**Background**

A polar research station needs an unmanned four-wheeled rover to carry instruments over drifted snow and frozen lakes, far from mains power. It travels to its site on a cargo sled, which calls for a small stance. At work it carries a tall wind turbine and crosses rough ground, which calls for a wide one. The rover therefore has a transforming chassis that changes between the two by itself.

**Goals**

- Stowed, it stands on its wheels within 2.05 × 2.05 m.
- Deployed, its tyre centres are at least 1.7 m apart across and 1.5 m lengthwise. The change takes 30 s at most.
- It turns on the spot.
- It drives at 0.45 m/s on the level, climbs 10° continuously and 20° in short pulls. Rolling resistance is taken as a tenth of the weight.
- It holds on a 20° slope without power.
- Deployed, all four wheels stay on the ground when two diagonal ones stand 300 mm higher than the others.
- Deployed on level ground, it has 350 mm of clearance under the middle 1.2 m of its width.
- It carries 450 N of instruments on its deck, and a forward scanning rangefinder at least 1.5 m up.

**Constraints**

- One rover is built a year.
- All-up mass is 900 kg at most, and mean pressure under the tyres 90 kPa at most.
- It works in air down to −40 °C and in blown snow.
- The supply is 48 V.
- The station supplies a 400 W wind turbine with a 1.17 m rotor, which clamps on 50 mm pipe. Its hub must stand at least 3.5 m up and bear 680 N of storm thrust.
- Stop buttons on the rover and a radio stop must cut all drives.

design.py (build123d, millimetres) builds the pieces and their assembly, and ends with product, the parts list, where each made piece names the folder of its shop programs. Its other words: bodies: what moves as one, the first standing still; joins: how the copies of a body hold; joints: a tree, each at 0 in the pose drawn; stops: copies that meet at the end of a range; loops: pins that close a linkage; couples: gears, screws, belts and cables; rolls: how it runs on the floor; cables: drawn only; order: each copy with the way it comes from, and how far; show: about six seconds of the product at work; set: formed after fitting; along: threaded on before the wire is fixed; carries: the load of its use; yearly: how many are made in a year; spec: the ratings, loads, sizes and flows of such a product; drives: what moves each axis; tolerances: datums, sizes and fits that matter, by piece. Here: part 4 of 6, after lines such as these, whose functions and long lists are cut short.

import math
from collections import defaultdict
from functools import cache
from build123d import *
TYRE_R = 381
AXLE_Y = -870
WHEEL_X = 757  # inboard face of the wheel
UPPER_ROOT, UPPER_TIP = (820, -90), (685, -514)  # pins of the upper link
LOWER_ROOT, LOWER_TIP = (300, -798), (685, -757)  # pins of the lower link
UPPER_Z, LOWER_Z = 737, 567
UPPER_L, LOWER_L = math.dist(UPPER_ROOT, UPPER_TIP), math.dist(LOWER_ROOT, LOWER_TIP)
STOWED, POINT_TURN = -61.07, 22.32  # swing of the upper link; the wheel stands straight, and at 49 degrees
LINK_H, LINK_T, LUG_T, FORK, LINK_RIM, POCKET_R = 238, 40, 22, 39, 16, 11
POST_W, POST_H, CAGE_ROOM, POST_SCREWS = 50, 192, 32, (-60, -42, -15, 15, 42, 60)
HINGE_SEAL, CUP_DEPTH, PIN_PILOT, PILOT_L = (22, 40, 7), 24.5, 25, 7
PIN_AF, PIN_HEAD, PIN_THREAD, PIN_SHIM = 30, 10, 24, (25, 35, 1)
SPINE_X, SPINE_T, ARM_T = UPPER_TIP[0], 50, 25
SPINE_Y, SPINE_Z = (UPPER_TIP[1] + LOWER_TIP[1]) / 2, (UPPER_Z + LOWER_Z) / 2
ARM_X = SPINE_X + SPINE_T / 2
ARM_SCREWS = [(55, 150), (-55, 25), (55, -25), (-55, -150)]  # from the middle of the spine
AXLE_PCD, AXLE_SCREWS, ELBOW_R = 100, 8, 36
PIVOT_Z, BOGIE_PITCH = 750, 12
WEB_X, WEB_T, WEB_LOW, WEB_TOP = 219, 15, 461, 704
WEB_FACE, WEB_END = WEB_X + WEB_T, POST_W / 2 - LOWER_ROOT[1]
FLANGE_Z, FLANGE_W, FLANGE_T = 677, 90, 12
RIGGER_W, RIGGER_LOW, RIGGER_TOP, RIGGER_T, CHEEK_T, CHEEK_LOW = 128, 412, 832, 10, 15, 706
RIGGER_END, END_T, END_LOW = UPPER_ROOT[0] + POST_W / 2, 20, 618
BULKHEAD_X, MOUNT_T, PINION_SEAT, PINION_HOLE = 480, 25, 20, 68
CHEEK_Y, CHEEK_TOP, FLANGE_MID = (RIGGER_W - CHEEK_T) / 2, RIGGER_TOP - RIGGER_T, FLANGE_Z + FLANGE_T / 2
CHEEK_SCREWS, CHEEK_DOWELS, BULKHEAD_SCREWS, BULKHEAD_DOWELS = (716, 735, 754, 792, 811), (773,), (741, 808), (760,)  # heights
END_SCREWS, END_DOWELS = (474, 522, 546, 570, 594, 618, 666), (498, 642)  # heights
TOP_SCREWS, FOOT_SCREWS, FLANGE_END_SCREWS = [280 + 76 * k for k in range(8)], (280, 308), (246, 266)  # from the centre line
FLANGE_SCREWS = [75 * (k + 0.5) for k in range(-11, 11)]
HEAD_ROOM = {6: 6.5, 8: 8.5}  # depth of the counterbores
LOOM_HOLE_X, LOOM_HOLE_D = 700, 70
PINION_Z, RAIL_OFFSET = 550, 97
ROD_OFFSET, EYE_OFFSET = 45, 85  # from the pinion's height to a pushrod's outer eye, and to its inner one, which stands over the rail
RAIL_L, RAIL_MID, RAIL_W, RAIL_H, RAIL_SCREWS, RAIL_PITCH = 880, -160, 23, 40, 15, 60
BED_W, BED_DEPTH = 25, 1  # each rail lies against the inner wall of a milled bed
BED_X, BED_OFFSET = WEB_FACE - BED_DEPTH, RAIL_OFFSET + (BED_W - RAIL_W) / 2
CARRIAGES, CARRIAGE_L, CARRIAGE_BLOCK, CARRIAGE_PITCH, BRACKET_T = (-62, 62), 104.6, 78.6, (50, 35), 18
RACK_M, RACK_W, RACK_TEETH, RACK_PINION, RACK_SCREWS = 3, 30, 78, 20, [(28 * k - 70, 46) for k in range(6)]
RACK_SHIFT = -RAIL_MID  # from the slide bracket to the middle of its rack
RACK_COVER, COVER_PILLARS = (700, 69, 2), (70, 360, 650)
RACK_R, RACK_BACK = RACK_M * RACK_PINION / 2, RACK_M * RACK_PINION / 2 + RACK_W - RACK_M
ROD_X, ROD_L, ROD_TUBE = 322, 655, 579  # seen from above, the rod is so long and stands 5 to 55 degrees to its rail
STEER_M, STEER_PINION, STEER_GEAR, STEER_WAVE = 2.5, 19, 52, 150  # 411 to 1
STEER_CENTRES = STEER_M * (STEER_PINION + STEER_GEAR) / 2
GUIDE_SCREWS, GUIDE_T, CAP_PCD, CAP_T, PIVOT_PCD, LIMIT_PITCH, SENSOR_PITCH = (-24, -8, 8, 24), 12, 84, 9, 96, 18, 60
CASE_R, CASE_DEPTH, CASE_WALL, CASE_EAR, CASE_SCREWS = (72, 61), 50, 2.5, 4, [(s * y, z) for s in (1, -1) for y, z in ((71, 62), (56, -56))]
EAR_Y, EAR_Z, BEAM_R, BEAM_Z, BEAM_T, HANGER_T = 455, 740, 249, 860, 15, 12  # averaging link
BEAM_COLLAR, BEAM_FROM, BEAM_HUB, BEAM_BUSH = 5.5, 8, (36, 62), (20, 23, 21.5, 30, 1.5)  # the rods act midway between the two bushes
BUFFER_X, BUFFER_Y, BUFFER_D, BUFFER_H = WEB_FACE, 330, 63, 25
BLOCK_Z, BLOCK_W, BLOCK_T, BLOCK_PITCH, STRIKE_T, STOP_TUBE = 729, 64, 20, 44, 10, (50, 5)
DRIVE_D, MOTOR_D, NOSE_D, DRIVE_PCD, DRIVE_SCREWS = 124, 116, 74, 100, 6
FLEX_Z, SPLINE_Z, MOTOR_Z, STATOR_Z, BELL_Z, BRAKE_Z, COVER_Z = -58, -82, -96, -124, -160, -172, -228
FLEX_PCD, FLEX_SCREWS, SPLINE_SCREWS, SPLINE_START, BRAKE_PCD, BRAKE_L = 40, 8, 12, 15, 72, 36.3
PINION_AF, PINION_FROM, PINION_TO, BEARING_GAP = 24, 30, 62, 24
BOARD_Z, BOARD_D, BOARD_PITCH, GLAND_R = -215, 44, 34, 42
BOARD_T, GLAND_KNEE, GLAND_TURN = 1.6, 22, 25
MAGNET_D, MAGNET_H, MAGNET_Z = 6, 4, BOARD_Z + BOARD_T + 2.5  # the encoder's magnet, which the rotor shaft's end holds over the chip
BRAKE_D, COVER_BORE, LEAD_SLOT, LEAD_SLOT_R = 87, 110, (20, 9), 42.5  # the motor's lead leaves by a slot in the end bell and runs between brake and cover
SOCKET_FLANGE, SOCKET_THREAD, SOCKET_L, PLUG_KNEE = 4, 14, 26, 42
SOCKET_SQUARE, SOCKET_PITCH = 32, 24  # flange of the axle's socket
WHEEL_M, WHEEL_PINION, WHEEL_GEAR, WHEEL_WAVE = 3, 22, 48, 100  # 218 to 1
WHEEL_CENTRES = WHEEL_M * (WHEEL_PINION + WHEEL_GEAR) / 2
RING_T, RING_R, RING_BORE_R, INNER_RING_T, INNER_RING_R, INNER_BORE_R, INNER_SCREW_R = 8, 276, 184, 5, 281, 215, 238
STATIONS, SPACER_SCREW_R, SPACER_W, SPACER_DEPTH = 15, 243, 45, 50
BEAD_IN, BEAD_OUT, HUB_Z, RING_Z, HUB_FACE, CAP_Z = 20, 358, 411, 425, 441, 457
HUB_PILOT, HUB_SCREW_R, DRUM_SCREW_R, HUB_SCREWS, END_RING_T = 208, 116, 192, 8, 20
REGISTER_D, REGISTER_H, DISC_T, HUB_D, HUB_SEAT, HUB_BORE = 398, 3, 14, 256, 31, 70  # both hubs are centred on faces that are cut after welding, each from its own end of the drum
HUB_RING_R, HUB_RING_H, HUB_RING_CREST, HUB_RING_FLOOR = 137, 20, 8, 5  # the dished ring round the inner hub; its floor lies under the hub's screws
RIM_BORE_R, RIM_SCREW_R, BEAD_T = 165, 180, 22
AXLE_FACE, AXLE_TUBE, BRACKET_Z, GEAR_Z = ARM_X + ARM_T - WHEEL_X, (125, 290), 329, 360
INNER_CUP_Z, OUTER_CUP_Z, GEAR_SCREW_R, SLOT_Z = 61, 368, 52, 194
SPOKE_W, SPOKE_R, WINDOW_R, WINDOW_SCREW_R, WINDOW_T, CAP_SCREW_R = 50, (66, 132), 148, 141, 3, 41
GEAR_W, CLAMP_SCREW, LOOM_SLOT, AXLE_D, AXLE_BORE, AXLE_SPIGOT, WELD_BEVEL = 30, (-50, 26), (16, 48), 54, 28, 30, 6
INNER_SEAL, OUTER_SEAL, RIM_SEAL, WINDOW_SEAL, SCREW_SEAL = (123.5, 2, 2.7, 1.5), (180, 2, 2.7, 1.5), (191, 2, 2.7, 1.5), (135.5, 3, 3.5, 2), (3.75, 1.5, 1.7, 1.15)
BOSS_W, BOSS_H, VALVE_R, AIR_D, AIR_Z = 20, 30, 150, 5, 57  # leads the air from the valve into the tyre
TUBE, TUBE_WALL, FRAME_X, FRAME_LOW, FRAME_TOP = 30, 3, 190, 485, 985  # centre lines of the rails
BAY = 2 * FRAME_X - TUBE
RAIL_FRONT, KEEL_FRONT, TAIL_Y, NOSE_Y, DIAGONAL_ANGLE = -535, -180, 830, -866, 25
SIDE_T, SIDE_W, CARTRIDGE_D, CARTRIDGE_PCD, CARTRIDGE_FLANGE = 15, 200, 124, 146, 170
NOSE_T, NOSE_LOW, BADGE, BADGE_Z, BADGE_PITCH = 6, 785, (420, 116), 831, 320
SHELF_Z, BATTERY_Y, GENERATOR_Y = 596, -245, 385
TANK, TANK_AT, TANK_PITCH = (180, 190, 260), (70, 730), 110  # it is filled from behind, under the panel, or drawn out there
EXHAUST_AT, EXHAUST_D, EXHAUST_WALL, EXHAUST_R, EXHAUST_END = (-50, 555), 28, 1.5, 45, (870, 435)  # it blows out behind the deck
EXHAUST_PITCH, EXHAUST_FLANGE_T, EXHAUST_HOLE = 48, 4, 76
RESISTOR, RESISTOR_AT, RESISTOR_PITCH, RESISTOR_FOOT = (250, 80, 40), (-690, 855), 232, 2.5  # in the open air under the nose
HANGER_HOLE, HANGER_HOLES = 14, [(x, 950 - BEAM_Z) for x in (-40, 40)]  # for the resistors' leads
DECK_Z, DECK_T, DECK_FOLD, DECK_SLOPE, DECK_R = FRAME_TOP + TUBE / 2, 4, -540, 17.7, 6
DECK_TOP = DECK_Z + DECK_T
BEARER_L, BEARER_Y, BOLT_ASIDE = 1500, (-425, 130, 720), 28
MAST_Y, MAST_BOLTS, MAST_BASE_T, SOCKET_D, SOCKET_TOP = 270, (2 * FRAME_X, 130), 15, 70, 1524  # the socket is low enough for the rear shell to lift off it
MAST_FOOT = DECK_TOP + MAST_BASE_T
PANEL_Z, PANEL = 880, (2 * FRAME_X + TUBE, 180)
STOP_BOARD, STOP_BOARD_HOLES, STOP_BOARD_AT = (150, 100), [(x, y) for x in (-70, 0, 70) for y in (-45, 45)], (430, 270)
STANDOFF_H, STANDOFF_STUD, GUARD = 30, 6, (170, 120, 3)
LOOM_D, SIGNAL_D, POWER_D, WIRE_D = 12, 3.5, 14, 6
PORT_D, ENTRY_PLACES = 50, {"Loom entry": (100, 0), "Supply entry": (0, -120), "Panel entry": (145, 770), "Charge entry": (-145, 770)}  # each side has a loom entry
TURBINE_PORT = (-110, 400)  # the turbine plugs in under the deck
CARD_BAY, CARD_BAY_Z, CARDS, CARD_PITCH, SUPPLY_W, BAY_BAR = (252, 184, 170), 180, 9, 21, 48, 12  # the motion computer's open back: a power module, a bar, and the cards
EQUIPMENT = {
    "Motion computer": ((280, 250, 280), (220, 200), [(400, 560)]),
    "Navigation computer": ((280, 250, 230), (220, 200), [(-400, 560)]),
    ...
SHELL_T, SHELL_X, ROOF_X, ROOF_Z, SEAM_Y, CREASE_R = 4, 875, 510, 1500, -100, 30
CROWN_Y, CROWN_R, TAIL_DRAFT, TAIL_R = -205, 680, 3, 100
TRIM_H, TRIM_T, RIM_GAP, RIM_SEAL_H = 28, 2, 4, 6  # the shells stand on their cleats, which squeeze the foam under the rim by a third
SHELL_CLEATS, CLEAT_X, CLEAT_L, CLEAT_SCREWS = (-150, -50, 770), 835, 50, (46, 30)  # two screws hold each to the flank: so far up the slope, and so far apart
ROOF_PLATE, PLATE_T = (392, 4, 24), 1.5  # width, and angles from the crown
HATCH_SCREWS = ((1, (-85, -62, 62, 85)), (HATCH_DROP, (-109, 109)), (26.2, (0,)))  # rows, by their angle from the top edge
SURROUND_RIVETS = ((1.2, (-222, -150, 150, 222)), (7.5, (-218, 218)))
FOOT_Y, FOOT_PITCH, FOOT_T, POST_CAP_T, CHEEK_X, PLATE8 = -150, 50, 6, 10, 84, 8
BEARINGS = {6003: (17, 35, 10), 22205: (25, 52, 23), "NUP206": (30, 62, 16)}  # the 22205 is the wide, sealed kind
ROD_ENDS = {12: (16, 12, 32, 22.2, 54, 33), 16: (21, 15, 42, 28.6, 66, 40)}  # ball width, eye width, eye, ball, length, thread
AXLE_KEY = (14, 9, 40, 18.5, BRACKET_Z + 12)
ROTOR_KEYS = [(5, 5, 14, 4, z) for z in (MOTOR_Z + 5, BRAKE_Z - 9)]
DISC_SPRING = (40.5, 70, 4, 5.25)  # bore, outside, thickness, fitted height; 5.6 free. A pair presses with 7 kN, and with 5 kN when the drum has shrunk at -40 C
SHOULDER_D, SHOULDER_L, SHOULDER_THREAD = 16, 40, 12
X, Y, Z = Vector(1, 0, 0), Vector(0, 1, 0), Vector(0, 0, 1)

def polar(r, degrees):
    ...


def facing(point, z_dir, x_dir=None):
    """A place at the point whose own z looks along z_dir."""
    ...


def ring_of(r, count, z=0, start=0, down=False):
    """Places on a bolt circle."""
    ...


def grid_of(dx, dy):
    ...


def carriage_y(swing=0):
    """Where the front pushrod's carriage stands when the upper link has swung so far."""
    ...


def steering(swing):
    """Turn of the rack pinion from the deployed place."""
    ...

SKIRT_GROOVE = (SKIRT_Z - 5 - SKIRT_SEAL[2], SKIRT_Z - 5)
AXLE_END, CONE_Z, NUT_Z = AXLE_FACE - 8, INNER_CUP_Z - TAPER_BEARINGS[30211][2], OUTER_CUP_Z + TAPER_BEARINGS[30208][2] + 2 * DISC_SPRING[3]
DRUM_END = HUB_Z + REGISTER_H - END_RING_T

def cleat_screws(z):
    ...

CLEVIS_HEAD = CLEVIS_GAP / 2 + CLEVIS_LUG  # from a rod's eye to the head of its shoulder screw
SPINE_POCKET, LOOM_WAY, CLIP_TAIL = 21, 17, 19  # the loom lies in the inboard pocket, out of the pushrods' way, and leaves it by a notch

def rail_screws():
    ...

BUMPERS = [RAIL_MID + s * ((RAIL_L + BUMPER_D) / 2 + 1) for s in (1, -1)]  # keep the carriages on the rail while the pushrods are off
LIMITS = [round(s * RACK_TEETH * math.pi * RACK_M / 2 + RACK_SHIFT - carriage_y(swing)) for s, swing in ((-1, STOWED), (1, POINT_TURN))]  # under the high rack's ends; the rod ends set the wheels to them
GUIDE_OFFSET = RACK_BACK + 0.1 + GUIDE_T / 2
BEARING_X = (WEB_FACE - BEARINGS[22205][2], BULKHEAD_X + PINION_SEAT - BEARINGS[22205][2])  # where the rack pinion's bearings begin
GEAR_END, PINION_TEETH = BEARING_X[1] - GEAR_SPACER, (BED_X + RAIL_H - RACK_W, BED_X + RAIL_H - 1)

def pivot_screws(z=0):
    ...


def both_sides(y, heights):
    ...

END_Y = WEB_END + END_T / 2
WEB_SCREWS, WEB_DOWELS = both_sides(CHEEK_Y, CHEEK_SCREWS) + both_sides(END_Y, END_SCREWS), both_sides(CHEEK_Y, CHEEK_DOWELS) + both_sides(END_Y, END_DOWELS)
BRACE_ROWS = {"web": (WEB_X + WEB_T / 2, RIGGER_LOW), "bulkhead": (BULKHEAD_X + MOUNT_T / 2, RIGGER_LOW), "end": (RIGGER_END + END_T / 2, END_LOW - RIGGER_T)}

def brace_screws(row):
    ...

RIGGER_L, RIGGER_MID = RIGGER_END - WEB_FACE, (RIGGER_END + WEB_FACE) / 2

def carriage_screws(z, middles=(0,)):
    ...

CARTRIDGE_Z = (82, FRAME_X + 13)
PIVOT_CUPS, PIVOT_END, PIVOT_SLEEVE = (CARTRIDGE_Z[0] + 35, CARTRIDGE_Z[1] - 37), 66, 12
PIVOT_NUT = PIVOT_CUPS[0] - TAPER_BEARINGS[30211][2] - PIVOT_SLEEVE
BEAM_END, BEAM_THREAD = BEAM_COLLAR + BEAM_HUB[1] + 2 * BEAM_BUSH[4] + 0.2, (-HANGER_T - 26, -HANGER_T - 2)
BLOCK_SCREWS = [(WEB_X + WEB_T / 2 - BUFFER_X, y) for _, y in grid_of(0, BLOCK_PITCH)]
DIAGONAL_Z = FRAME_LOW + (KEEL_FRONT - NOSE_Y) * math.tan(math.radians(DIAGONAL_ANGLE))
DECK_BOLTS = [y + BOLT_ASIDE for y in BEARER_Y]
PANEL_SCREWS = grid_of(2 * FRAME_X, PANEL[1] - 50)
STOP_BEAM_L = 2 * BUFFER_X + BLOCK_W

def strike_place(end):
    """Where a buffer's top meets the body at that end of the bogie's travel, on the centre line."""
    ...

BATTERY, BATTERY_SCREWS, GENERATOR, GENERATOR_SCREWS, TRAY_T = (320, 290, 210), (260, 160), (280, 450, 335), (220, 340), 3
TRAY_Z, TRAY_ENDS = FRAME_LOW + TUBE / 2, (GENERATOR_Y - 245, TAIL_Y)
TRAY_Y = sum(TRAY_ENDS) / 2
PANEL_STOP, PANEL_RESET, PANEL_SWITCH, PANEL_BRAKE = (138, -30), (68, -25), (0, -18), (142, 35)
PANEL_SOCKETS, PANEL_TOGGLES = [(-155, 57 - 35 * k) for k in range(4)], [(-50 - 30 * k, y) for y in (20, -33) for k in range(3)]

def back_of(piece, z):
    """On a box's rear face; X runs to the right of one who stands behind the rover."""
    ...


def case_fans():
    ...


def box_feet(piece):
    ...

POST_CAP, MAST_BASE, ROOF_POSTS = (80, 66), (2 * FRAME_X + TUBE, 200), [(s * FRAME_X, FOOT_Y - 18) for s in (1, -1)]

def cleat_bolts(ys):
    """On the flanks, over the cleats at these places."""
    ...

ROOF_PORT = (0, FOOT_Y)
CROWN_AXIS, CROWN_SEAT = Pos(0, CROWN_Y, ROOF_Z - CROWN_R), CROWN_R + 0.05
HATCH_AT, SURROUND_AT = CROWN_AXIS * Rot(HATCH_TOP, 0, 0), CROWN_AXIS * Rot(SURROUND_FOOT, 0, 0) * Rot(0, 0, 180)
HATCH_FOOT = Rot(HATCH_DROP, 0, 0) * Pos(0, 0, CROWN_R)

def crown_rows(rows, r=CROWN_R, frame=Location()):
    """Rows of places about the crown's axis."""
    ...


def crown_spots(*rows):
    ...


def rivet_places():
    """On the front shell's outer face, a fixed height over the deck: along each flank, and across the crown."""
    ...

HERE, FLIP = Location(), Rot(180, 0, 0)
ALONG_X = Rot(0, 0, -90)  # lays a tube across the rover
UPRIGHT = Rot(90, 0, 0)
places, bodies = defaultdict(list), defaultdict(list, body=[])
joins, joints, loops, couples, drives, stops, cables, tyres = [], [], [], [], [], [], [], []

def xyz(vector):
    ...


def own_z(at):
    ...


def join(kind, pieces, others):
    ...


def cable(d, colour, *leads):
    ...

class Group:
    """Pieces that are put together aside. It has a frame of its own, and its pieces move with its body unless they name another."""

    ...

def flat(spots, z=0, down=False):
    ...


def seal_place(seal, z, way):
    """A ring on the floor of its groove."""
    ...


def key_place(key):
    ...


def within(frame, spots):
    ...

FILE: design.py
def drive_unit(name, at, host, wave, pinion, spin=0, steady=False):
    """Motor, brake, encoder and reducer in their housings. Gives the group, the motor's two parts and the pinion."""
    unit, motor, cover = (Group(f"{name} {part}", at, host) for part in ("drive", "motor", "cover"))
    slow, fast, turned = f"{name} pinion", f"{name} rotor", Rot(0, 0, spin)
    housing = unit.put("Output housing")
    ring = unit.bearing("NUP206", Pos(0, 0, -BEARING_GAP - BEARINGS["NUP206"][2]), housing, Z * -80, inner=slow)
    shaft = unit.put("Output shaft", turned, Z * -170, body=slow, press=ring)
    unit.put("Bearing spacer", HERE, Z * 95, body=slow)
    join("press", shaft, unit.bearing("NUP206", HERE, housing, Z * 70, inner=slow))
    unit.put("Seal sleeve", turned, Z * 60, body=slow)
    unit.put("Shaft seal 40", Pos(0, 0, MOUNT_T) * FLIP, Z * 60, press=housing)
    flexspline = unit.put(f"Flexspline {wave}", turned, Z * -50, body=slow)
    unit.screws(8, 16, within(turned, ring_of(FLEX_PCD / 2, FLEX_SCREWS, FLEX_Z - 7, down=True)), body=slow)  # at 30 kN each they hold 720 N m
    unit.put(f"Circular spline {wave}", HERE, Z * -30)

    shell = motor.put("Motor housing")
    stator = motor.put("Motor stator", HERE, Z * -60, glue=shell)
    spindle, bell = Group(f"{name} spindle", at, fast), Group(f"{name} bell", at, host)
    rotor_shaft = spindle.put("Rotor shaft")
    rotor = spindle.put("Motor rotor", HERE, Z * 80, glue=rotor_shaft)
    spindle.put("Encoder magnet", Pos(0, 0, MAGNET_Z), Z * -10, glue=rotor_shaft)  # magnetised across its diameter
    _, floating = spindle.unit({"Bearing 6003 outer ring": host, "Bearing 6003 inner ring": None}, Pos(0, 0, -116), Z * 45)
    motor.add(spindle, Z * -100)
    fixed = bell.bearing(6003, Pos(0, 0, BELL_Z - 10), bell.put("End bell"), Z * 30, inner=fast)
    motor.add(bell, Z * -70)
    join("press", rotor_shaft, [floating, fixed])
    for key, out in zip(ROTOR_KEYS, (Z, -Z)):
        motor.put("Key 5x5x14", key_place(key), X * 12, out * 40, body=fast)
    generator = motor.put(f"Wave generator {wave}", HERE, Z * 30, body=fast)
    motor.put("Washer 4.5x20", Pos(0, 0, SPLINE_Z), Z * 10, body=fast)
    motor.screws(4, 10, Pos(0, 0, SPLINE_Z + 2), body=fast)
    unit.add(motor, Z * -40)
    unit.screws(5, 100, ring_of(DRIVE_PCD / 2, SPLINE_SCREWS, BRAKE_Z + 6, SPLINE_START, down=True))
    unit.unit({"Brake": None, "Brake disc": fast}, HERE, Z * -50)
    unit.screws(4, 45, ring_of(BRAKE_PCD / 2, 3, BRAKE_Z - BRAKE_L, 60, down=True))

    cover.put("Drive cover")
    cover.put("Board spacer", flat(grid_of(BOARD_PITCH, 0), COVER_Z + 6), Z * 60)
    cover.put("Encoder board", Pos(0, 0, BOARD_Z), Z * 60)
    cover.screws(3, 14, flat(grid_of(BOARD_PITCH, 0), BOARD_Z + BOARD_T))  # set in thread sealant
    unit.put("Cover seal", Pos(0, 0, sum(SKIRT_GROOVE) / 2), Z * -150)
    unit.add(cover, Z * -170)
    if steady:
        unit.put("Drive steady", Rot(0, 0, 180) * Pos(-WHEEL_CENTRES, 0, COVER_Z - PLATE8), Z * -40)
    else:
        unit.put("Bonded seal M5", ring_of(DRIVE_PCD / 2 + 2, 3, COVER_Z, down=True), Z * -10)
    unit.screws(5, 75 if steady else 65, ring_of(DRIVE_PCD / 2 + 2, 3, COVER_Z - (PLATE8 if steady else 1), down=True))
    unit.put("Angled gland" if steady else "Drive socket", Pos(0, GLAND_R, COVER_Z) * Rot(0, 0, GLAND_TURN * steady) * FLIP, Z * -20)

    gear = unit.put(pinion, turned, Z * 45, body=slow)
    unit.put("Washer 6.6x34", Pos(0, 0, PINION_TO), Z * 10, body=slow)
    unit.screws(6, 16, Pos(0, 0, PINION_TO + 3), body=slow)  # the hexagon carries the torque both ways
    past_brake = (BRAKE_D + COVER_BORE) / 4
    for d, leads in ((7, [((0, GLAND_R + 4, COVER_Z + 6), Z), ((0, past_brake, BRAKE_Z - BRAKE_L), Z), ((0, past_brake, BRAKE_Z - 9), Z), ((0, LEAD_SLOT_R, BRAKE_Z + 6), (0, -1, 1.4)), ((0, 36.5, STATOR_Z - 28.5), Z)]),
                     (2.5, [((4, GLAND_R - 2, COVER_Z + 6), Z), ((8, GLAND_R - 6, BRAKE_Z - BRAKE_L), Z)]), (2, [((-2, GLAND_R - 4, COVER_Z + 6), Z), ((-2, BOARD_D / 2, BOARD_Z + BOARD_T), -Y)])):
        cable(d, "black", *[unit.lead(*lead) for lead in leads])
    for part in (slow, fast):
        unit.joint(part, host, (0, 0, 0), Z)
    couples.append({"follows": fast, "drive": slow, "ratio": -wave, "between": [generator, flexspline], "unit": True})
    return unit, [stator, rotor], gear


MOTOR_AMPS, MOTOR_RATED, MOTOR_RPM = 20, 2.4, 3000
# The amplifiers' current limits. The steering's falls to 10 A where the pushrods stand more than 30 degrees to their rails, so that
# one blocked wheel never puts more than 21 kN on its rod. The worse carriage is then at 0.75 of its rating, in pull, pitch and roll together.
WHEEL_AMPS, STEER_AMPS = 40, 16
WAVE_RATED, WAVE_PEAK, WAVE_EFFICIENCY, GEAR_EFFICIENCY = 137, 333, 0.7, 0.97


def driven(joint, motor, wave, stage, amps):
    """The torque is what the motor gives or what the reducer bears, whichever is less."""
    torque = lambda current, borne: round(min(MOTOR_RATED * current / MOTOR_AMPS * wave * WAVE_EFFICIENCY, borne) * stage * GEAR_EFFICIENCY)
    drives.append({"joint": joint, "by": motor, "rated": torque(min(amps, MOTOR_AMPS), WAVE_RATED), "peak": torque(amps, WAVE_PEAK), "speed": round(6 * MOTOR_RPM / wave / stage), "brake": True})


def wheel_module(name, at, host, teeth_on):
    """Axle, drive and wheel; its X points down. The wheel stands turned by so many of its gear's teeth."""
    turning = f"{name} wheel"
    spun = at * Rot(0, 0, (teeth_on + 0.5) * 360 / WHEEL_GEAR)
    axle = Group(f"{name} wheel module", at, host)
    hub, drum, gear, wheel = (Group(f"{name} {part}", spun, turning) for part in ("hub", "drum", "gear", "rim"))
    root = axle.put("Axle root")
    tube = axle.put("Axle tube", HERE, Z * 40, weld=root)
    axle.put("Axle tip", HERE, Z * 40, weld=tube)
    axle.put("Axle socket", Pos(0, 0, AXLE_END) * FLIP, Z * -20)
    axle.screws(3, 10, flat(grid_of(SOCKET_PITCH, SOCKET_PITCH), AXLE_END - SOCKET_FLANGE, down=True))
    inner_hub = hub.put("Inner hub")
    hub.bearing(30211, Pos(0, 0, INNER_CUP_Z) * FLIP, inner_hub, Z * -70, inner=host)
    hub.put("Shaft seal 80", Pos(0, 0, 23), Z * -40, press=inner_hub)
    hub.put("Inner hub seal", seal_place(INNER_SEAL, HUB_SEAT, 1), Z * -25)
    axle.add(hub, Z * 420)
    axle.put("Key 14x9x40", key_place(AXLE_KEY), X * 150)
    unit, motor, pinion = drive_unit(name, at * Pos(WHEEL_CENTRES, 0, BRACKET_Z) * Rot(0, 0, 180), host, WHEEL_WAVE, "Wheel pinion", steady=True)
    bracket = unit.put("Drive bracket", Rot(0, 0, 180) * Pos(-WHEEL_CENTRES, 0), Z * 90)
    unit.screws(8, 30, ring_of(DRIVE_PCD / 2, DRIVE_SCREWS, MOUNT_T - 9))
    axle.add(unit, Z * 340)
    axle.screws(10, 50, facing((*CLAMP_SCREW, BRACKET_Z + MOUNT_T / 2), Y))
    join("clamp", bracket, f"Axle tip-{len(places['Axle tip'])}")

    big = gear.put("Wheel gear")
    gear.bearing(30208, Pos(0, 0, OUTER_CUP_Z), big, Z * 60, inner=host)
    axle.add(gear, Z * 60)
    for spring in (Pos(0, 0, NUT_Z - 2 * DISC_SPRING[3]), Pos(0, 0, NUT_Z) * FLIP):
        axle.put("Disc spring", spring, Z * 40)
    shell = drum.put("Drum", Pos(0, 0, BEAD_IN))  # all its seams are airtight, and the seam along it is dressed flush
    disc = drum.put("Drum disc", HERE, Z * -20, weld=shell)
    drum.put("Valve boss", HERE, Z * 400, weld=[shell, disc])
    drum.put("Bead ring", Pos(0, 0, BEAD_OUT), Z * 60, weld=shell)  # welded all round, it takes the tyre's thrust
    drum.put("Drum ring", Pos(0, 0, DRUM_END), Z * 20, weld=shell)
    axle.add(drum, Z * -460)
    wheel.steps = axle.steps  # the rest goes straight onto the drum
    wheel.put("Hub ring", HERE, Z * -60)
    wheel.screws(8, 30, ring_of(HUB_SCREW_R, HUB_SCREWS, BEAD_IN - HUB_RING_FLOOR, down=True))  # these and the screws in the drum ring and drum disc are set in thread sealant
    wheel.put("Tyre valve", Pos(VALVE_R, 0, BEAD_IN) * FLIP, Z * -25)
    lid = Group(f"{name} outer hub with seals", spun, turning)
    lid.put("Outer hub")
    lid.put("Outer hub seal", seal_place(OUTER_SEAL, HUB_Z, 1), Z * -10)
    lid.put("Window seal", seal_place(WINDOW_SEAL, HUB_FACE, -1), Z * 10)
    lid.put("Screw seal", within(seal_place(SCREW_SEAL, HUB_FACE, -1), ring_of(CAP_SCREW_R, 3, 0, 30)), Z * 10)
    wheel.add(lid, Z * 30)
    wheel.screws(10, 30, ring_of(GEAR_SCREW_R, 6, HUB_FACE - 12))
    wheel.screws(8, 20, ring_of(DRUM_SCREW_R, HUB_SCREWS, RING_Z - 8.5))
    wheel.put("Lock nut M40", Pos(0, 0, NUT_Z), Z * 60, body=host)  # turned on 170 degrees from snug, now that the drum ties the cups together
    wheel.put("Hub window", Pos(0, 0, HUB_FACE), Z * 20)
    wheel.screws(4, 12, ring_of(WINDOW_SCREW_R, 6, HUB_FACE + WINDOW_T), "Button")
    wheel.put("Hub cap", Pos(0, 0, HUB_FACE + WINDOW_T), Z * 20)
    wheel.screws(5, 16, ring_of(CAP_SCREW_R, 3, CAP_Z - 8, 30))
    shod = Group(f"{name} tyre with bead lock", spun * Pos(0, 0, (BEAD_IN + BEAD_OUT) / 2), turning)
    tyres.append([turning, shod.put("Tyre")])  # it runs at 0.7 bar, and is never filled past 1.5
    shod.put("Bead lock", HERE, Z * 350)
    wheel.add(shod, Z * -420)
    wheel.put("Rim seal", seal_place(RIM_SEAL, BEAD_IN, 1), Z * -80)
    wheel.put("Rim flange", Pos(0, 0, RING_T), Z * -80)
    wheel.screws(8, 25, ring_of(RIM_SCREW_R, STATIONS, RING_T, 180 / STATIONS, down=True))
    wheel.put("Ring spacer", [at * Rot(0, 0, -90) for at in ring_of(SPACER_SCREW_R - SPACER_DEPTH / 2, STATIONS, BEAD_OUT + RING_T)], Z * 80)
    wheel.put("Outer ring", Pos(0, 0, RING_Z), Z * 40)
    wheel.screws(6, 75, ring_of(SPACER_SCREW_R, STATIONS, RING_Z + RING_T), "Flat")
    wheel.put("Ring cleat", cleat_screws(RING_Z + RING_T)[1::3], Z * 30)
    wheel.screws(8, 20, cleat_screws(RING_Z + 2 * RING_T), "Button")
    wheel.put("Inner ring", Pos(0, 0, RING_T - INNER_RING_T), Z * -50)
    wheel.screws(6, 16, ring_of(INNER_SCREW_R, STATIONS, RING_T - INNER_RING_T, down=True), "Button")
    axle.joint(turning, host, (0, 0, 0), Z)
    couples.append({"follows": f"{name} pinion", "drive": turning, "ratio": -WHEEL_GEAR / WHEEL_PINION, "between": [pinion, big]})
    driven(turning, motor, WHEEL_WAVE, WHEEL_GEAR / WHEEL_PINION, WHEEL_AMPS)
    return axle


def hinge_post(name, at, piece, body, link):
    """A post with a taper roller bearing in each end, packed with grease behind a lip seal; their cones go with the link."""
    post = Group(name, at, body)
    block = post.put(piece)
    for end in (HERE, FLIP):
        post.bearing(32203, end * Pos(0, 0, POST_H / 2 - CUP_DEPTH), block, own_z(end) * 30, inner=link)
        post.put("Shaft seal 22", end * Pos(0, 0, POST_H / 2) * FLIP, own_z(end) * 15, press=block)
    return post


def ball_rod(name, at, d, length, shank, tube, tube_at, hosts, twist=0, tilt=0):
    """A rod along X with a rod end and a lock nut at each end; the balls go with their hosts, and stand tilted about Y."""
    rod = Group(name + " with ends", at, name)
    rod.put(tube, tube_at)
    for end_at, way, host in zip((HERE, Pos(length, 0) * Rot(0, 0, 180) * Rot(twist, 0, 0)), (-1, 1), hosts):
        end = Group(f"{name} end at the {host}", at * end_at, name)
        end.step([end.copy(f"Rod end M{d}", HERE, None), end.copy(f"Rod end ball M{d}", Rot(0, -way * tilt, 0), host)], [])
        end.put(f"Thin nut M{d}", facing((shank, 0, 0), -X), X * 50)
        rod.add(end, X * way * 45)
    return rod


def hinges(hand):
    """Root and tip of the upper link, then of the lower; hand is 1 at a bogie's -Y end."""
    return [Vector(x, hand * y, z) for (x, y), z in ((UPPER_ROOT, UPPER_Z), (UPPER_TIP, UPPER_Z), (LOWER_ROOT, LOWER_Z), (LOWER_TIP, LOWER_Z))]


def link_clip(hand):
    a0, a1, _, _ = hinges(hand)
    return facing(a0, Z, a1 - a0) * Pos(UPPER_L / 2, 0, LINK_H / 2) * Rot(0, 0, 90 + 90 * hand) * Pos(0, CLIP_TAIL)


def linkage(side, name, hand, slide):
    """Links and pushrod at one end of a bogie; slide: the copies that run on its rail."""
    upper, lower, output, rack, pushrod = (f"{name} {part}" for part in ("upper link", "lower link", "output link", "rack", "pushrod"))
    a0, a1, b0, b1 = hinges(hand)
    rear, high = Y * hand, hand < 0
    post_screws = lambda centre, out, grip: [facing(centre + Z * z + out * (POST_W / 2 + grip), out) for z in POST_SCREWS]

    def pins(centre, link, foot="Hinge pin", then=()):
        for piece, out, more in (("Hinge pin", Z, ()), (foot, -Z, then)):
            lug = facing(centre + out * LINK_H / 2, out)
            side.put("Pin shim", lug, out * 20, *more, body=link)
            side.put(piece, lug * Pos(0, 0, PIN_SHIM[2]), out * 48, *more, body=link)

    def clip(group, at, body):
        group.put("Cable clip", at, own_z(at) * 30, body=body)
        group.screws(5, 12, at * Pos(0, -CLIP_TAIL, 2), "Button", body)

    side.add(hinge_post(f"{name} outer post", side.at * Pos(a0) * Rot(0, 0, 90), "Root post", side.body, upper), X * -6, rear * -70)
    side.screws(10, 35, post_screws(a0, X, END_T))
    side.add(hinge_post(f"{name} end post", side.at * Pos(b0) * Rot(0, 0, 180 * high), "Root post", side.body, lower), rear * 6, X * 70)
    side.screws(10, 35, post_screws(b0, -rear, END_T))
    side.put("Upper link", facing(a0, Z, a1 - a0), (a1 - a0).normalized() * 70, body=upper)
    pins(a0, upper)
    clip(side, link_clip(hand), upper)
    side.put("Lower link", facing(b0, Z * hand, b1 - b0), (b1 - b0).normalized() * 70, body=lower)
    pins(b0, lower)

    inner, outer = Vector(ROD_X, hand * carriage_y(), PINION_Z - hand * EYE_OFFSET), Vector(a1.X, a1.Y, PINION_Z - hand * ROD_OFFSET)
    driven_link, length, rise = upper if high else output, (outer - inner).length, outer.Z - inner.Z
    tilt, shank, along = math.degrees(math.atan2(rise, ROD_L)), (length - ROD_TUBE) / 2, outer - inner - Z * rise
    rod = ball_rod(pushrod, side.at * facing(inner, Z, along) * Rot(0, -tilt, 0), 16, length, shank, "Pushrod", facing((shank, 0, 0), X), (rack, driven_link), tilt=tilt)

    def clevis_screw(eye, out, body, *then):
        side.put("Shoulder screw", facing(eye + out * (CLEVIS_HEAD - SHOULDER_L), out), out * 62, *then, body=body)

    if not high:
        side.add(rod, along.normalized() * 45, Y * -150, Z * -200)
    carrier = Group(output + " with posts", side.at, output)
    carrier.put("Output spine" if high else "Horned spine", facing((SPINE_X, hand * SPINE_Y, SPINE_Z), X * hand, Y))
    clip(carrier, facing((SPINE_X - SPINE_T / 2 + SPINE_POCKET, hand * SPINE_Y, SPINE_Z), -X, Z), output)
    for centre, out, link, piece in ((a1, rear, upper, "Stop post"), (b1, -rear, lower, "Tip post")):
        carrier.add(hinge_post(link + " tip post", side.at * facing(centre, X.cross(out)), piece, output, link), out * 20)
        carrier.screws(8, 70, post_screws(centre, out, 0))
    side.add(carrier, (X - rear * 0.12) * 120)
    pins(b1, lower)
    pins(a1, upper, "Rod pin" if high else "Hinge pin", [] if high else [X * 70])

    if high:
        side.add(rod, Z * -85, Y * 105, X * 120 + Y * 25, Z * -200, aside={copy: side.way(Y * -70) for copy in slide})
        side.put("Nut M16", facing(outer - Z * ROD_ENDS[16][0] / 2, -Z), Z * -30, body=upper)
    else:
        clevis_screw(outer, -Z, output)
    clevis_screw(inner, Z * hand, rack, rear * 200, Z * -400)

    side.joint(upper, side.body, a0, Z * hand, range=[STOWED, POINT_TURN])
    side.joint(output, upper, a1, Z * hand, range=[-72, 77])
    side.joint(lower, side.body, b0, Z * hand, range=[-1.5, 71.6])
    side.joint(pushrod, rack, inner, Z * hand, range=[-28.5, 21.2])
    loops.append({"between": [lower, output], "at": side.point(b1), "axis": [0, 0, 1]})
    loops.append({"between": [pushrod, driven_link], "at": side.point(outer), "axis": [0, 0, 1]})


def corner(side, name, hand, teeth_on):
    """Arm, wheel and plug on a linkage. Gives the loom from the outrigger's top to the axle's socket."""
    upper, output, rear = f"{name} upper link", f"{name} output link", Y * hand
    a0, a1, _, _ = hinges(hand)
    side.put("Output arm", facing((ARM_X + ARM_T / 2, hand * SPINE_Y, SPINE_Z), X * hand, rear), X * 40, body=output)
    side.screws(10, 50, [facing((ARM_X + ARM_T, hand * (SPINE_Y + u), SPINE_Z + v), X) for u, v in ARM_SCREWS], body=output)
    axle_at = facing((WHEEL_X, hand * AXLE_Y, TYRE_R), X, -Z)
    side.add(wheel_module(name, side.at * axle_at, output, teeth_on), X * 45)
    side.screws(10, 45, within(axle_at, ring_of(AXLE_PCD / 2, AXLE_SCREWS, AXLE_FACE - ARM_T, 180 / AXLE_SCREWS, down=True)), body=output)
    elbow_at = facing((ARM_X, hand * AXLE_Y, TYRE_R), -X, rear)
    side.put("Cable elbow", elbow_at, X * -30, body=output)
    side.screws(4, 10, within(elbow_at, ring_of(ELBOW_R, 2, 3, 45)), body=output)

    axle, mouth = Group(name, side.at * axle_at, output), Vector(polar(1, GLAND_TURN))
    knee = Vector(WHEEL_CENTRES, -GLAND_R, BRACKET_Z + COVER_Z - GLAND_KNEE)
    cable(LOOM_D, "red", axle.lead((0, 0, AXLE_END + 6), Z), axle.lead((0, 0, SLOT_Z - 34), Z), axle.lead((0, -40, SLOT_Z + 6), -Y), axle.lead((0, -80, SLOT_Z - 34), -Z),
          axle.lead(knee - mouth * 115 + Z * 38, -Z), axle.lead(knee - mouth * 77, mouth), axle.lead(knee, mouth))

    along, held = (a1 - a0).normalized(), (link_clip(hand) * Pos(0, 0, 10)).position
    over_pin, sunk_x = LINK_H / 2 + PIN_SHIM[2] + PIN_HEAD + 10, SPINE_X - SPINE_T / 2 + SPINE_POCKET - 10
    down_spine = [side.lead((x, hand * SPINE_Y, SPINE_Z + v), -Z, output) for x, v in ((SPINE_X - 33, 123), (SPINE_X - 33, 93), (sunk_x, 16), (sunk_x, -147))]
    return [side.lead((LOOM_HOLE_X - 65, -hand * 12, PIVOT_Z + 8), X), side.lead((LOOM_HOLE_X, -hand * 12, RIGGER_TOP - 5), Z), side.lead((LOOM_HOLE_X + 55, -hand * 80, 935), (0.8, -hand, 0)),
            side.lead(held - along * 50, along, upper), side.lead(held + along * 30, along, upper), side.lead(a1 - along * 45 + Z * over_pin, along, upper),
            side.lead(a1 - rear * 60 + Vector(-12, 0, over_pin - 7), (-0.2, -hand, -0.45), output), *down_spine,
            side.lead((ARM_X - 44, hand * (AXLE_Y + 110), TYRE_R), -rear, output), side.lead((ARM_X - 44, hand * (AXLE_Y + 36), TYRE_R), -rear, output), axle.lead((0, 0, AXLE_END - SOCKET_L), Z)]

def bogie(name, at, ends, frame):
    """One side with its steering, as it stands on the left; ends are its (corner, teeth_on) at -Y and +Y. Gives the group, its buffers and its looms."""
    side = Group(f"{name} side", at, f"{name} bogie")
    steer, across = f"{name} steering", lambda x, z=0: facing((x, 0, z), X, Y)
    side.put("Bogie web", across(WEB_X))
    inboard = lambda spots, sunk=0: [facing((WEB_X + sunk, y, z), -X) for y, z in spots]
    side.put("Bogie flange", Pos(0, 0, FLANGE_Z), X * 20)
    side.screws(6, 25, inboard([(y, FLANGE_MID) for y in FLANGE_SCREWS], HEAD_ROOM[6]))
    for s, piece, y in ((-1, "Bogie end", -WEB_END), (1, "Opposite bogie end", WEB_END + END_T)):
        plate = side.put(piece, facing((0, y, 0), -Y, X), Y * s * 20)
        side.dowels(inboard([(s * END_Y, z) for z in END_DOWELS]), WEB_T, plate)
        side.screws(6, 30, [facing((x, s * (WEB_END + END_T), FLANGE_MID), Y * s) for x in FLANGE_END_SCREWS])
    cheeks = {s: side.put("Outrigger cheek", facing((0, s * CHEEK_Y + CHEEK_T / 2, 0), -Y, X), Y * s * 20) for s in (1, -1)}
    for s, cheek in cheeks.items():
        side.dowels(inboard([(s * CHEEK_Y, z) for z in CHEEK_DOWELS]), WEB_T, cheek)
    side.screws(8, 25, inboard(WEB_SCREWS, HEAD_ROOM[8]))
    side.screws(6, 20, [facing((x, y, FLANGE_Z + HEAD_ROOM[6]), -Z) for y, x in both_sides(CHEEK_Y, FOOT_SCREWS)])
    bulkhead = side.put("Steering bulkhead", across(BULKHEAD_X), Z * -140)
    side.put("Outrigger end", across(RIGGER_END), X * 20)
    for s, cheek in cheeks.items():
        screws, dowels = ([facing((BULKHEAD_X + MOUNT_T / 2, s * RIGGER_W / 2, z), Y * s) for z in heights] for heights in (BULKHEAD_SCREWS, BULKHEAD_DOWELS))
        side.dowels(dowels, CHEEK_T, bulkhead)
        side.screws(8, 30, screws)
        side.dowels([facing((RIGGER_END + END_T, s * CHEEK_Y, z), X) for z in CHEEK_DOWELS], END_T, cheek)
    side.screws(8, 30, [facing((RIGGER_END + END_T - HEAD_ROOM[8], y, z), X) for y, z in both_sides(CHEEK_Y, CHEEK_SCREWS)])
    side.put("Outrigger top", Pos(RIGGER_MID, 0, CHEEK_TOP), Z * 40)
    side.screws(6, 20, flat([(x, y) for y, x in both_sides(CHEEK_Y, TOP_SCREWS)], RIGGER_TOP))
    blocks = flat([(BUFFER_X, y) for y in (-BUFFER_Y, BUFFER_Y)], BLOCK_Z)
    side.put("Stop block", blocks, Z * 20)
    side.screws(8, 25, [at for block in blocks for at in within(block, flat(BLOCK_SCREWS, BLOCK_T - HEAD_ROOM[8]))])
    buffers = side.put("Bogie buffer", [block * Pos(0, 0, BLOCK_T) for block in blocks], Z * 25)
    side.put("Loom grommet", Pos(LOOM_HOLE_X, 0, RIGGER_TOP), Z * 25)

    travel = -carriage_y()
    spin = 180 / RACK_PINION - math.degrees((travel + RACK_SHIFT) / RACK_R)
    stage = STEER_GEAR / STEER_PINION
    drive_at = facing((BULKHEAD_X + MOUNT_T, 0, PINION_Z + STEER_CENTRES), -X, -Z)
    unit, motor, pinion = drive_unit(steer, at * drive_at, side.body, STEER_WAVE, "Steering pinion", (spin - 180 / STEER_GEAR) * stage)
    side.add(unit, X * 74, Y * 190)
    side.screws(8, 30, within(drive_at, ring_of(DRIVE_PCD / 2, DRIVE_SCREWS, MOUNT_T - 9)), then=[X * -45, Y * 200])
    plug_at = drive_at * Pos(0, GLAND_R, COVER_Z) * Rot(0, 180, 0)
    side.put("Drive plug", plug_at, X * 26, Y * -200)
    side.put("Outrigger brace", HERE, Z * -20)
    side.screws(8, 25, [at for row in BRACE_ROWS for at in brace_screws(row)])
    axis = across(0, PINION_Z)
    rings = [side.bearing(22205, axis * Pos(0, 0, BEARING_X[1]), bulkhead, X * -40, Y * 120, inner=steer)]
    side.put("Gear spacer", axis * Pos(0, 0, GEAR_END), X * -20, Y * 120, body=steer)
    gear = side.put("Steering gear", axis * Rot(0, 0, spin), X * -50, Y * 150, body=steer)
    case_at = facing((BULKHEAD_X, 0, PINION_Z), -X, -Y)
    side.put("Gear case", case_at, X * -55, Y * 200)
    for s in (1, -1):
        side.screws(4, 12, within(case_at, flat([(y, z) for y, z in CASE_SCREWS if s * y > 0], CASE_EAR)), "Button", then=[Y * -s * 200])
    side.put("Steering angle sensor", axis * Pos(0, 0, BULKHEAD_X + MOUNT_T), X * 20, Y * 120)
    side.screws(4, 10, within(axis, flat(grid_of(SENSOR_PITCH, 0), BULKHEAD_X + MOUNT_T + 3)))
    switches = [across(WEB_FACE, PINION_Z + ROD_OFFSET) * Pos(y, 0) * Rot(0, 0, 90) for y in LIMITS]
    side.put("Limit switch", switches, X * 60)
    side.screws(4, 10, [at for switch in switches for at in within(switch, flat(grid_of(LIMIT_PITCH, 0), 3))])
    side.joint(steer, side.body, (0, 0, PINION_Z), X, range=[steering(POINT_TURN), steering(STOWED)])
    couples.append({"follows": f"{steer} pinion", "drive": steer, "ratio": stage, "between": [pinion, gear]})
    driven(steer, motor, STEER_WAVE, stage, STEER_AMPS)

    slides, racks = [Group(end, at * facing((BED_X, 0, PINION_Z), X, -Y * hand), side.body) for (end, _), hand in zip(ends, (1, -1))], {}
    for slide in slides:
        slide.steps, moved, rack = side.steps, Pos(travel, 0), f"{slide.name} rack"
        carriages = [slide.copy("Rail carriage", moved * Pos(x, 0), rack) for x in CARRIAGES]
        slide.step([slide.copy("Rail", HERE, None), *carriages], [Z * 100, X * 1600])
        covered = [x for x in rail_screws() if abs(x - travel) < CARRIAGES[1] + CARRIAGE_L / 2 + 10]
        slide.screws(6, 25, [Pos(x, RAIL_OFFSET, 13) for x in rail_screws() if x not in covered], then=[Z * 85, X * 1500])
        slide.screws(6, 25, [Pos(x, RAIL_OFFSET, 13) for x in covered], aside={carriage: slide.way(X * -260) for carriage in carriages})
        slide.put("Rail bumper", flat([(x, BED_OFFSET) for x in BUMPERS]), Z * 60)
        slide.screws(6, 25, flat([(x, BED_OFFSET) for x in BUMPERS], 13))
        slide.put("Rack guide", Pos(0, 0, BED_DEPTH), Z * 100, X * 900)
        slide.screws(6, 25, flat([(x, GUIDE_OFFSET) for x in GUIDE_SCREWS], BED_DEPTH - WEB_T, down=True))
        racks[rack] = slide.put("Rack", moved * Pos(RACK_SHIFT, 0), Z * 100, X * 1200, body=rack)
        slide.put("Slide bracket", moved, Z * 60, X * 1000, body=rack)
        slide.screws(6, 25, [moved * Pos(at) for at in carriage_screws(RAIL_H + BRACKET_T, CARRIAGES)], body=rack, then=[Z * 45, X * 1000])
        slide.screws(8, 30, within(moved, flat(RACK_SCREWS, RAIL_H + BRACKET_T)), body=rack, then=[Z * 45, X * 1000])
        slide.joint(rack, side.body, (travel, RAIL_OFFSET, 0), X, "slide", range=[round(-math.radians(RACK_R) * steering(swing), 3) for swing in (STOWED, POINT_TURN)])
    for slide in slides:
        pillars = flat([(x, 0) for x in COVER_PILLARS], BED_DEPTH)
        slide.put("Cover pillar", pillars, Z * 110, X * 900)
        slide.put("Rack cover", Pos(0, 0, BED_DEPTH + RAIL_H), Z * 70, X * 900)
        slide.screws(5, 55, [pillar * Pos(0, 0, RAIL_H + RACK_COVER[2]) for pillar in pillars], then=[Z * 45, X * 900])
    for (end, _), hand in zip(ends[::-1], (-1, 1)):
        linkage(side, end, hand, list(bodies[f"{end} rack"]))

    spindle, cap = Group(f"{name} pinion shaft", at * axis * Rot(0, 0, spin), steer), Group(f"{name} pinion cap", at * axis, side.body)
    shaft = spindle.put("Rack pinion")
    spindle.put("Encoder magnet", Pos(0, 0, BULKHEAD_X + PINION_SEAT), Z * 10, glue=shaft)
    spindle.put("V-ring", Pos(0, 0, BULKHEAD_X - CASE_DEPTH) * FLIP, Z * 90, press=shaft)
    side.add(spindle, X * -300)
    rings.append(cap.bearing(22205, Pos(0, 0, BEARING_X[0]), cap.put("Pinion cap"), Z * 35, inner=steer))
    side.add(cap, X * -35)
    join("press", shaft, rings)
    side.screws(6, 20, within(axis, ring_of(CAP_PCD / 2, 4, WEB_X - CAP_T, 45, down=True)))
    couples.extend({"follows": rack, "drive": steer, "ratio": -math.radians(RACK_R), "between": [teeth, shaft]} for rack, teeth in racks.items())

    pivot = Group(f"{name} pivot", at * across(0, PIVOT_Z))
    cartridge = pivot.put("Pivot cartridge")
    pivot.bearing(30211, Pos(0, 0, PIVOT_CUPS[0]) * FLIP, cartridge, Z * -50, inner=side.body)
    pivot.bearing(30211, Pos(0, 0, PIVOT_CUPS[1]), cartridge, Z * 50, inner=side.body)
    pivot.put("Shaft seal 80", Pos(0, 0, CARTRIDGE_Z[1]) * FLIP, Z * 20, press=cartridge)
    pivot.put("Shaft seal 80", Pos(0, 0, CARTRIDGE_Z[0]), Z * -20, press=cartridge)
    pivot.put("Pivot shaft", HERE, Z * 150, body=side.body)
    pivot.put("Pivot sleeve", Pos(0, 0, PIVOT_NUT), Z * -35, body=side.body)
    pivot.put("Lock nut M55", Pos(0, 0, PIVOT_NUT) * FLIP, Z * -25, body=side.body)
    mount = Group(name, at)
    mount.steps = frame.steps
    mount.add(pivot, X * 200)
    mount.screws(8, 20, within(across(0, PIVOT_Z), ring_of(CARTRIDGE_PCD / 2, 8, CARTRIDGE_Z[1] - 6)))
    mount.add(side, X * 60)
    side.steps = frame.steps  # the wheels go on once the bogie hangs on the body
    side.put("Cap screw M10x25", within(across(0, PIVOT_Z), pivot_screws(WEB_FACE)), X * 660)
    side.joint(side.body, "body", (0, 0, PIVOT_Z), X, range=[-BOGIE_PITCH, BOGIE_PITCH], holds_by="load")  # the ground moves it, as far as the tyres clear the deck
    looms = [corner(side, end, hand, teeth_on) for (end, teeth_on), hand in zip(ends, (1, -1))]
    knee = (plug_at * Pos(0, 0, PLUG_KNEE)).position
    looms.append([side.lead((580, 0, PIVOT_Z + 14), X), side.lead(knee + Vector(-45, 14, 95), X), side.lead(knee + Z * 50, -Z), side.lead(knee + Z * 14, -Z)])
    return side, buffers, looms


rover = Group("rover")

# ---------------------------------------------------------------- body frame
rails, diagonals, plates, posts = {}, {}, {}, {}
keels = {1: rover.put("Keel rail", Pos(FRAME_X, KEEL_FRONT, FRAME_LOW))}
across_at = lambda y, z: Pos(-BAY / 2, y, z) * ALONG_X
floor = rover.put("Cross tube", [across_at(y, FRAME_LOW) for y in (GENERATOR_Y - 230, GENERATOR_Y + 230, TAIL_Y - TUBE / 2)], Z * 50, weld=keels[1])
keels[-1] = rover.put("Keel rail", Pos(-FRAME_X, KEEL_FRONT, FRAME_LOW), X * -20, weld=floor)
for s in (1, -1):
    diagonals[s] = rover.put("Diagonal", Pos(s * FRAME_X, NOSE_Y, DIAGONAL_Z) * Rot(-DIAGONAL_ANGLE, 0, 0), X * s * 50, weld=keels[s])
    plates[s] = rover.put("Side plate", facing((s * (FRAME_X - SIDE_T), 0, 0), X * s, Y * s), X * s * 50, weld=keels[s])
    posts[s] = [rover.put(piece, Pos(s * FRAME_X, y, FRAME_LOW + TUBE / 2) * UPRIGHT * Rot(0, 180, 0), X * s * 50, weld=keels[s]) for piece, y in (("Frame post", GENERATOR_Y), ("Tail post", TAIL_Y - TUBE / 2))]
    join("weld", plates[s], posts[s][0])
shelf = [rover.put("Cross tube", across_at(y, SHELF_Z - TUBE / 2), Z * 450, weld=list(on.values()))
         for y, on in ((TUBE / 2 - SIDE_W / 2, plates), (round(KEEL_FRONT - (SHELF_Z - TUBE / 2 - FRAME_LOW) / math.tan(math.radians(DIAGONAL_ANGLE))), diagonals))]
rover.put("Battery shelf", Pos(0, BATTERY_Y, SHELF_Z), Z * 450, weld=shelf)
rover.put("Pivot bulkhead", [facing((0, s * (SIDE_W / 2 - TUBE / 2), PIVOT_Z), Y * s) for s in (1, -1)], Z * 350, weld=list(plates.values()))
rover.put("Generator tray", Pos(0, TRAY_Y, TRAY_Z), Z * 550, weld=floor)
strikes = {}
for end in (1, -1):
    stop_beam = rover.put("Stop beam", strike_place(end) * Pos(-STOP_BEAM_L / 2, 0, STRIKE_T + STOP_TUBE[0] / 2) * ALONG_X, X * STOP_BEAM_L, weld=list(plates.values()))
    for s in (1, -1):
        strikes[s, end] = rover.put("Strike plate", strike_place(end) * Pos(s * BUFFER_X, 0), X * s * 70, weld=stop_beam)
for s in (1, -1):
    rails[s] = rover.put("Top rail", Pos(s * FRAME_X, RAIL_FRONT, FRAME_TOP), Z * 20, weld=[plates[s], *posts[s]])
roof = rover.put("Cross tube", [across_at(y, FRAME_TOP) for y in (RAIL_FRONT + TUBE / 2, TAIL_Y - TUBE / 2)], Z * 50, weld=list(rails.values()))
nose_at = facing((0, NOSE_Y, BADGE_Z), -Y, X)
nose = rover.put("Nose plate", nose_at, Y * -20, weld=list(diagonals.values()))
NOSE_X = FRAME_X + TUBE / 2 - NOSE_T
for s in (1, -1):
    rover.put("Nose side", facing((s * (NOSE_X + NOSE_T / 2) - NOSE_T / 2, 0, 0), X, Y), X * s * 20, weld=[nose, rails[s], diagonals[s]])
hanger_at = facing((0, RAIL_FRONT + TUBE, BEAM_Z), Y, -X)
rover.put("Beam hanger", hanger_at, Y * 10, Z * 220, weld=roof[0])
rover.put("Lead grommet", within(hanger_at, flat(HANGER_HOLES, HANGER_T)), Y * 25)
for s in (1, -1):
    at = facing((s * NOSE_X, *RESISTOR_AT), X * -s)
    rover.put("Brake resistor", at, X * -s * 60, Z * 200)
    rover.screws(5, 8, within(at, flat(grid_of(RESISTOR_PITCH, 0), RESISTOR_FOOT)))
rover.put("Nose badge", nose_at * Pos(0, 0, NOSE_T), Y * -20)
rover.screws(6, 14, within(nose_at, flat(grid_of(BADGE_PITCH, 0), NOSE_T + PLATE8)), "Button")

beam = Group("averaging beam with pin", hanger_at * Pos(0, 0, HANGER_T), "averaging beam")
boss = beam.put("Beam hub", Pos(0, 0, BEAM_COLLAR + BEAM_BUSH[4]))
beam.put("Averaging beam", Pos(0, 0, BEAM_FROM), Z * -30, weld=boss)
for at in (Pos(0, 0, BEAM_COLLAR), Pos(0, 0, BEAM_END - 0.2) * FLIP):
    beam.put("Beam bush", at, own_z(at) * -30, press=boss)
beam.put("Beam pin", HERE, Z * -80, body="body")
beam.put("Washer 6.6x34", Pos(0, 0, BEAM_END), Z * 10, body="body")
beam.screws(6, 16, Pos(0, 0, BEAM_END + 3), body="body")
rover.add(beam, Y * 40, X * 520)
rover.put("Washer M16", hanger_at * FLIP, Y * -35)
rover.put("Nut M16", hanger_at * Pos(0, 0, -3) * FLIP, Y * -35)
beam.joint(beam.body, "body", (0, 0, 0), Z, range=[-24, 24])

# ---------------------------------------------------------------- bogies, links and wheels
looms, sides = {}, {}
for s, name, ends in ((1, "left", [("left front", 4), ("left rear", 13)]), (-1, "right", [("right rear", 7), ("right front", 2)])):
    side, buffers, looms[s] = bogie(name, Rot(0, 0, 90 - 90 * s), ends, rover)
    sides[s] = side
    stops += [{"joint": side.body, "at": end * BOGIE_PITCH, "between": [buffer, strikes[s, s * end]]} for end, buffer in zip((-1, 1), buffers)]
    low, high, ball = Vector(s * BEAM_R, -EAR_Y, EAR_Z), Vector(s * BEAM_R, -EAR_Y, BEAM_Z), ROD_ENDS[12][0] / 2
    rise = BEAM_Z - EAR_Z
    rod = ball_rod(f"{name} averaging rod", facing(low, X, Z), 12, rise, ROD_ENDS[12][4] - 24, "Averaging rod", facing((rise / 2, 0, 0), X), (side.body, beam.body), 90)
    rover.put("Rod spacer", facing(low - X * s * ball, -X * s), X * s * 30, body=side.body)
    rover.put("Rod spacer", facing(high - Y * ball, -Y), X * s * 40, body=beam.body)
    rover.add(rod, X * s * 60)
    rover.bolts(12, 55, facing(low + X * s * ball, X * s), BEAM_R + ball - WEB_X, body=side.body, then=[X * -s * 50, Z * -300])
    rover.bolts(12, 55, facing(high + Y * ball, Y), BEAM_R + ball - WEB_X, body=beam.body)
    rover.joint(rod.body, side.body, low, Z, "ball", range=[-14, 14])
    loops.append({"between": [rod.body, beam.body], "type": "ball", "at": xyz(high)})

# ---------------------------------------------------------------- deck and electronics
deck = Group("deck with electronics")
sheet = deck.put("Deck", Pos(0, 0, DECK_Z))
deck.put("Deck bearer", [Pos(-BEARER_L / 2, y, DECK_TOP + TUBE / 2) * ALONG_X for y in BEARER_Y], Z * 20, weld=sheet)
base = deck.put("Mast base", Pos(0, MAST_Y, DECK_TOP), Z * 40, weld=sheet)
mast_foot = Pos(0, MAST_Y, MAST_FOOT)
socket_tube = deck.put("Mast socket", mast_foot, Z * 40, weld=base)
deck.put("Mast gusset", [mast_foot * Rot(0, 0, turn) * facing((SOCKET_D / 2, NOSE_T / 2, 0), -Y, X) for turn in (24, 156, 204, 336)], Z * 580, weld=[base, socket_tube])
for x, y in ROOF_POSTS:
    post = deck.put("Roof post", Pos(x, y, DECK_TOP) * UPRIGHT, Z * 580, weld=sheet)
    deck.put("Roof post cap", Pos(x, y, ROOF_Z - SHELL_T - POST_CAP_T), Z * 100, weld=post)
for piece, spot in ENTRY_PLACES.items():
    deck.put(piece, [Rot(0, 0, turn) * Pos(*spot, DECK_TOP) for turn in ((0, 180) if piece == "Loom entry" else (0,))], Z * 20, press=sheet)
deck.put("Turbine socket", Pos(*TURBINE_PORT, DECK_Z) * FLIP, Z * -55)
deck.put("Panel nut", Pos(*TURBINE_PORT, DECK_TOP), Z * 55)
built_in = {"Motion computer": [("Cage cards", back_of("Motion computer", CARD_BAY_Z))], "Science computer": [("Case fan", at) for at in case_fans()]}
for piece, (_, _, spots) in EQUIPMENT.items():
    deck.step([deck.copy(part, box * at, None) for box in flat(spots, DECK_TOP) for part, at in [(piece, HERE), *built_in.get(piece, [])]], [Z * 580])
    deck.screws(5, 14, flat(box_feet(piece), DECK_Z, down=True))
board_at = Pos(*STOP_BOARD_AT, DECK_TOP)
for piece, thick in (("Stop board", BOARD_T), ("Board guard", GUARD[2])):
    deck.put("Standoff", within(board_at, flat(STOP_BOARD_HOLES)), Z * 30)
    deck.put(piece, board_at * Pos(0, 0, STANDOFF_H), Z * 300)
    board_at *= Pos(0, 0, STANDOFF_H + thick)
deck.screws(3, 8, within(board_at, flat(STOP_BOARD_HOLES)))
rover.add(deck, Z * 150)
rover.bolts(8, 45, flat([(s * FRAME_X, y) for s in (1, -1) for y in DECK_BOLTS], DECK_TOP), DECK_T + TUBE, sleeved=True)
rover.bolts(8, 60, within(mast_foot, flat(grid_of(*MAST_BOLTS))), MAST_BASE_T + DECK_T + TUBE, sleeved=True)

# ---------------------------------------------------------------- supply; it comes out again with the deck on, the generator behind the tank and the panel
for piece, y, z, screws, way in (("Battery", BATTERY_Y, SHELF_Z, BATTERY_SCREWS, [Y * -340, Z * -450, Y * -700]), ("Generator", GENERATOR_Y, TRAY_Z, GENERATOR_SCREWS, [Y * 720])):
    rover.put(piece, Pos(0, y, z + TRAY_T), *way)
    rover.screws(8, 16, within(Pos(0, y), flat(grid_of(*screws), z, down=True)))
exhaust = Group("exhaust", Pos(*EXHAUST_AT, TRAY_Z + TRAY_T))
pipe = exhaust.put("Exhaust pipe")
exhaust.put("Exhaust flange", Pos(0, 0, -EXHAUST_FLANGE_T), Z * 20, weld=pipe)
rover.add(exhaust, Z * -90)
rover.screws(6, 16, within(exhaust.at, flat(grid_of(EXHAUST_PITCH, 0), -EXHAUST_FLANGE_T, down=True)))  # the flange is bedded in exhaust paste
panel = Group("control panel with switches", facing((0, TAIL_Y, PANEL_Z), Y, -X))
panel.put("Control panel")
for piece, spots in (("Panel stop button", [PANEL_STOP]), ("Reset button", [PANEL_RESET]), ("Main switch", [PANEL_SWITCH]), ("Turbine brake switch", [PANEL_BRAKE])):
    panel.put(piece, flat(spots, TRAY_T), Z * 55)
    panel.put("Panel nut", flat(spots, 0, down=True), Z * -50)
panel.put("Panel socket", flat(PANEL_SOCKETS, TRAY_T), Z * 35)
panel.put("Small panel nut", flat(PANEL_SOCKETS, 0, down=True), Z * -30)
panel.put("Toggle switch", flat(PANEL_TOGGLES, TRAY_T), Z * -35)
panel.put("Small panel nut", flat(PANEL_TOGGLES, TRAY_T), Z * 30)
rover.add(panel, Y * 60)
rover.bolts(6, 45, within(panel.at, flat(PANEL_SCREWS, TRAY_T)), TRAY_T + TUBE, sleeved=True)
rover.put("Fuel tank", Pos(*TANK_AT, TRAY_Z + TRAY_T), Y * 300)
rover.put("Wing screw", within(Pos(*TANK_AT), flat(grid_of(TANK_PITCH, 0), TRAY_Z, down=True)), Z * -50)

# ---------------------------------------------------------------- shells; all that is bonded to them lies on a thick bed of elastic adhesive
front, rear = Group("front shell with fittings"), Group("rear shell with fittings")
skin = front.put("Front shell")
front.put("Front edge trim", HERE, Z * 100, glue=skin)
for at in rivet_places():
    front.put("Rivet", at * Pos(0, 0, TRIM_T), own_z(at) * 15, stake=skin)
front.put("Nose surround", SURROUND_AT, own_z(SURROUND_AT) * 30)
for at in crown_spots(SURROUND_RIVETS, CROWN_SEAT + TRIM_T, SURROUND_AT):
    front.put("Rivet", at, own_z(at) * 15, stake=skin)
for row in crown_rows(HATCH_SCREWS, CROWN_R, HATCH_AT):
    front.put("Insert", row, own_z(row[0]) * 10, press=skin)
front.put("Front rim seal", HERE, Z * -20, glue=skin)
front.put("Roof plate", CROWN_AXIS * Rot(ROOF_PLATE[1], 0, 0), Z * 100, glue=skin)
front.put("Hatch", HATCH_AT, own_z(HATCH_AT * HATCH_FOOT) * 60)
for row in crown_rows(HATCH_SCREWS, CROWN_SEAT + PLATE_T, HATCH_AT):
    front.screws(4, 6, row, "Button")
front.put("Cable entry", Pos(*ROOF_PORT, ROOF_Z), Z * 20, press=skin)
inside_shell = lambda at, spots, under=0: within(at, flat(spots, -SHELL_T - under, down=True))
cleats_at = lambda y: [Rot(0, 0, 90 - 90 * s) * Pos(CLEAT_X, s * y, DECK_TOP) for s in (1, -1)]
front.put("Shell cleat", cleats_at(SHELL_CLEATS[0]), Z * -60, glue=skin)
for row in cleat_bolts(SHELL_CLEATS[:1]):
    front.screws(5, 12, row, "Button")
skin = rear.put("Rear shell")
rear.put("Rear edge trim", HERE, Z * 100, glue=skin)
rear.put("Seam strip", HERE, Z * 100, glue=skin)
rear.put("Rear rim seal", HERE, Z * -20, glue=skin)
rear.put("Mast grommet", Pos(0, MAST_Y, ROOF_Z), Z * 20)
rear.put("Shell cleat", [at for y in SHELL_CLEATS[1:] for at in cleats_at(y)], Z * -60, glue=skin)
for row in cleat_bolts(SHELL_CLEATS[1:]):
    rear.screws(5, 12, row, "Button")
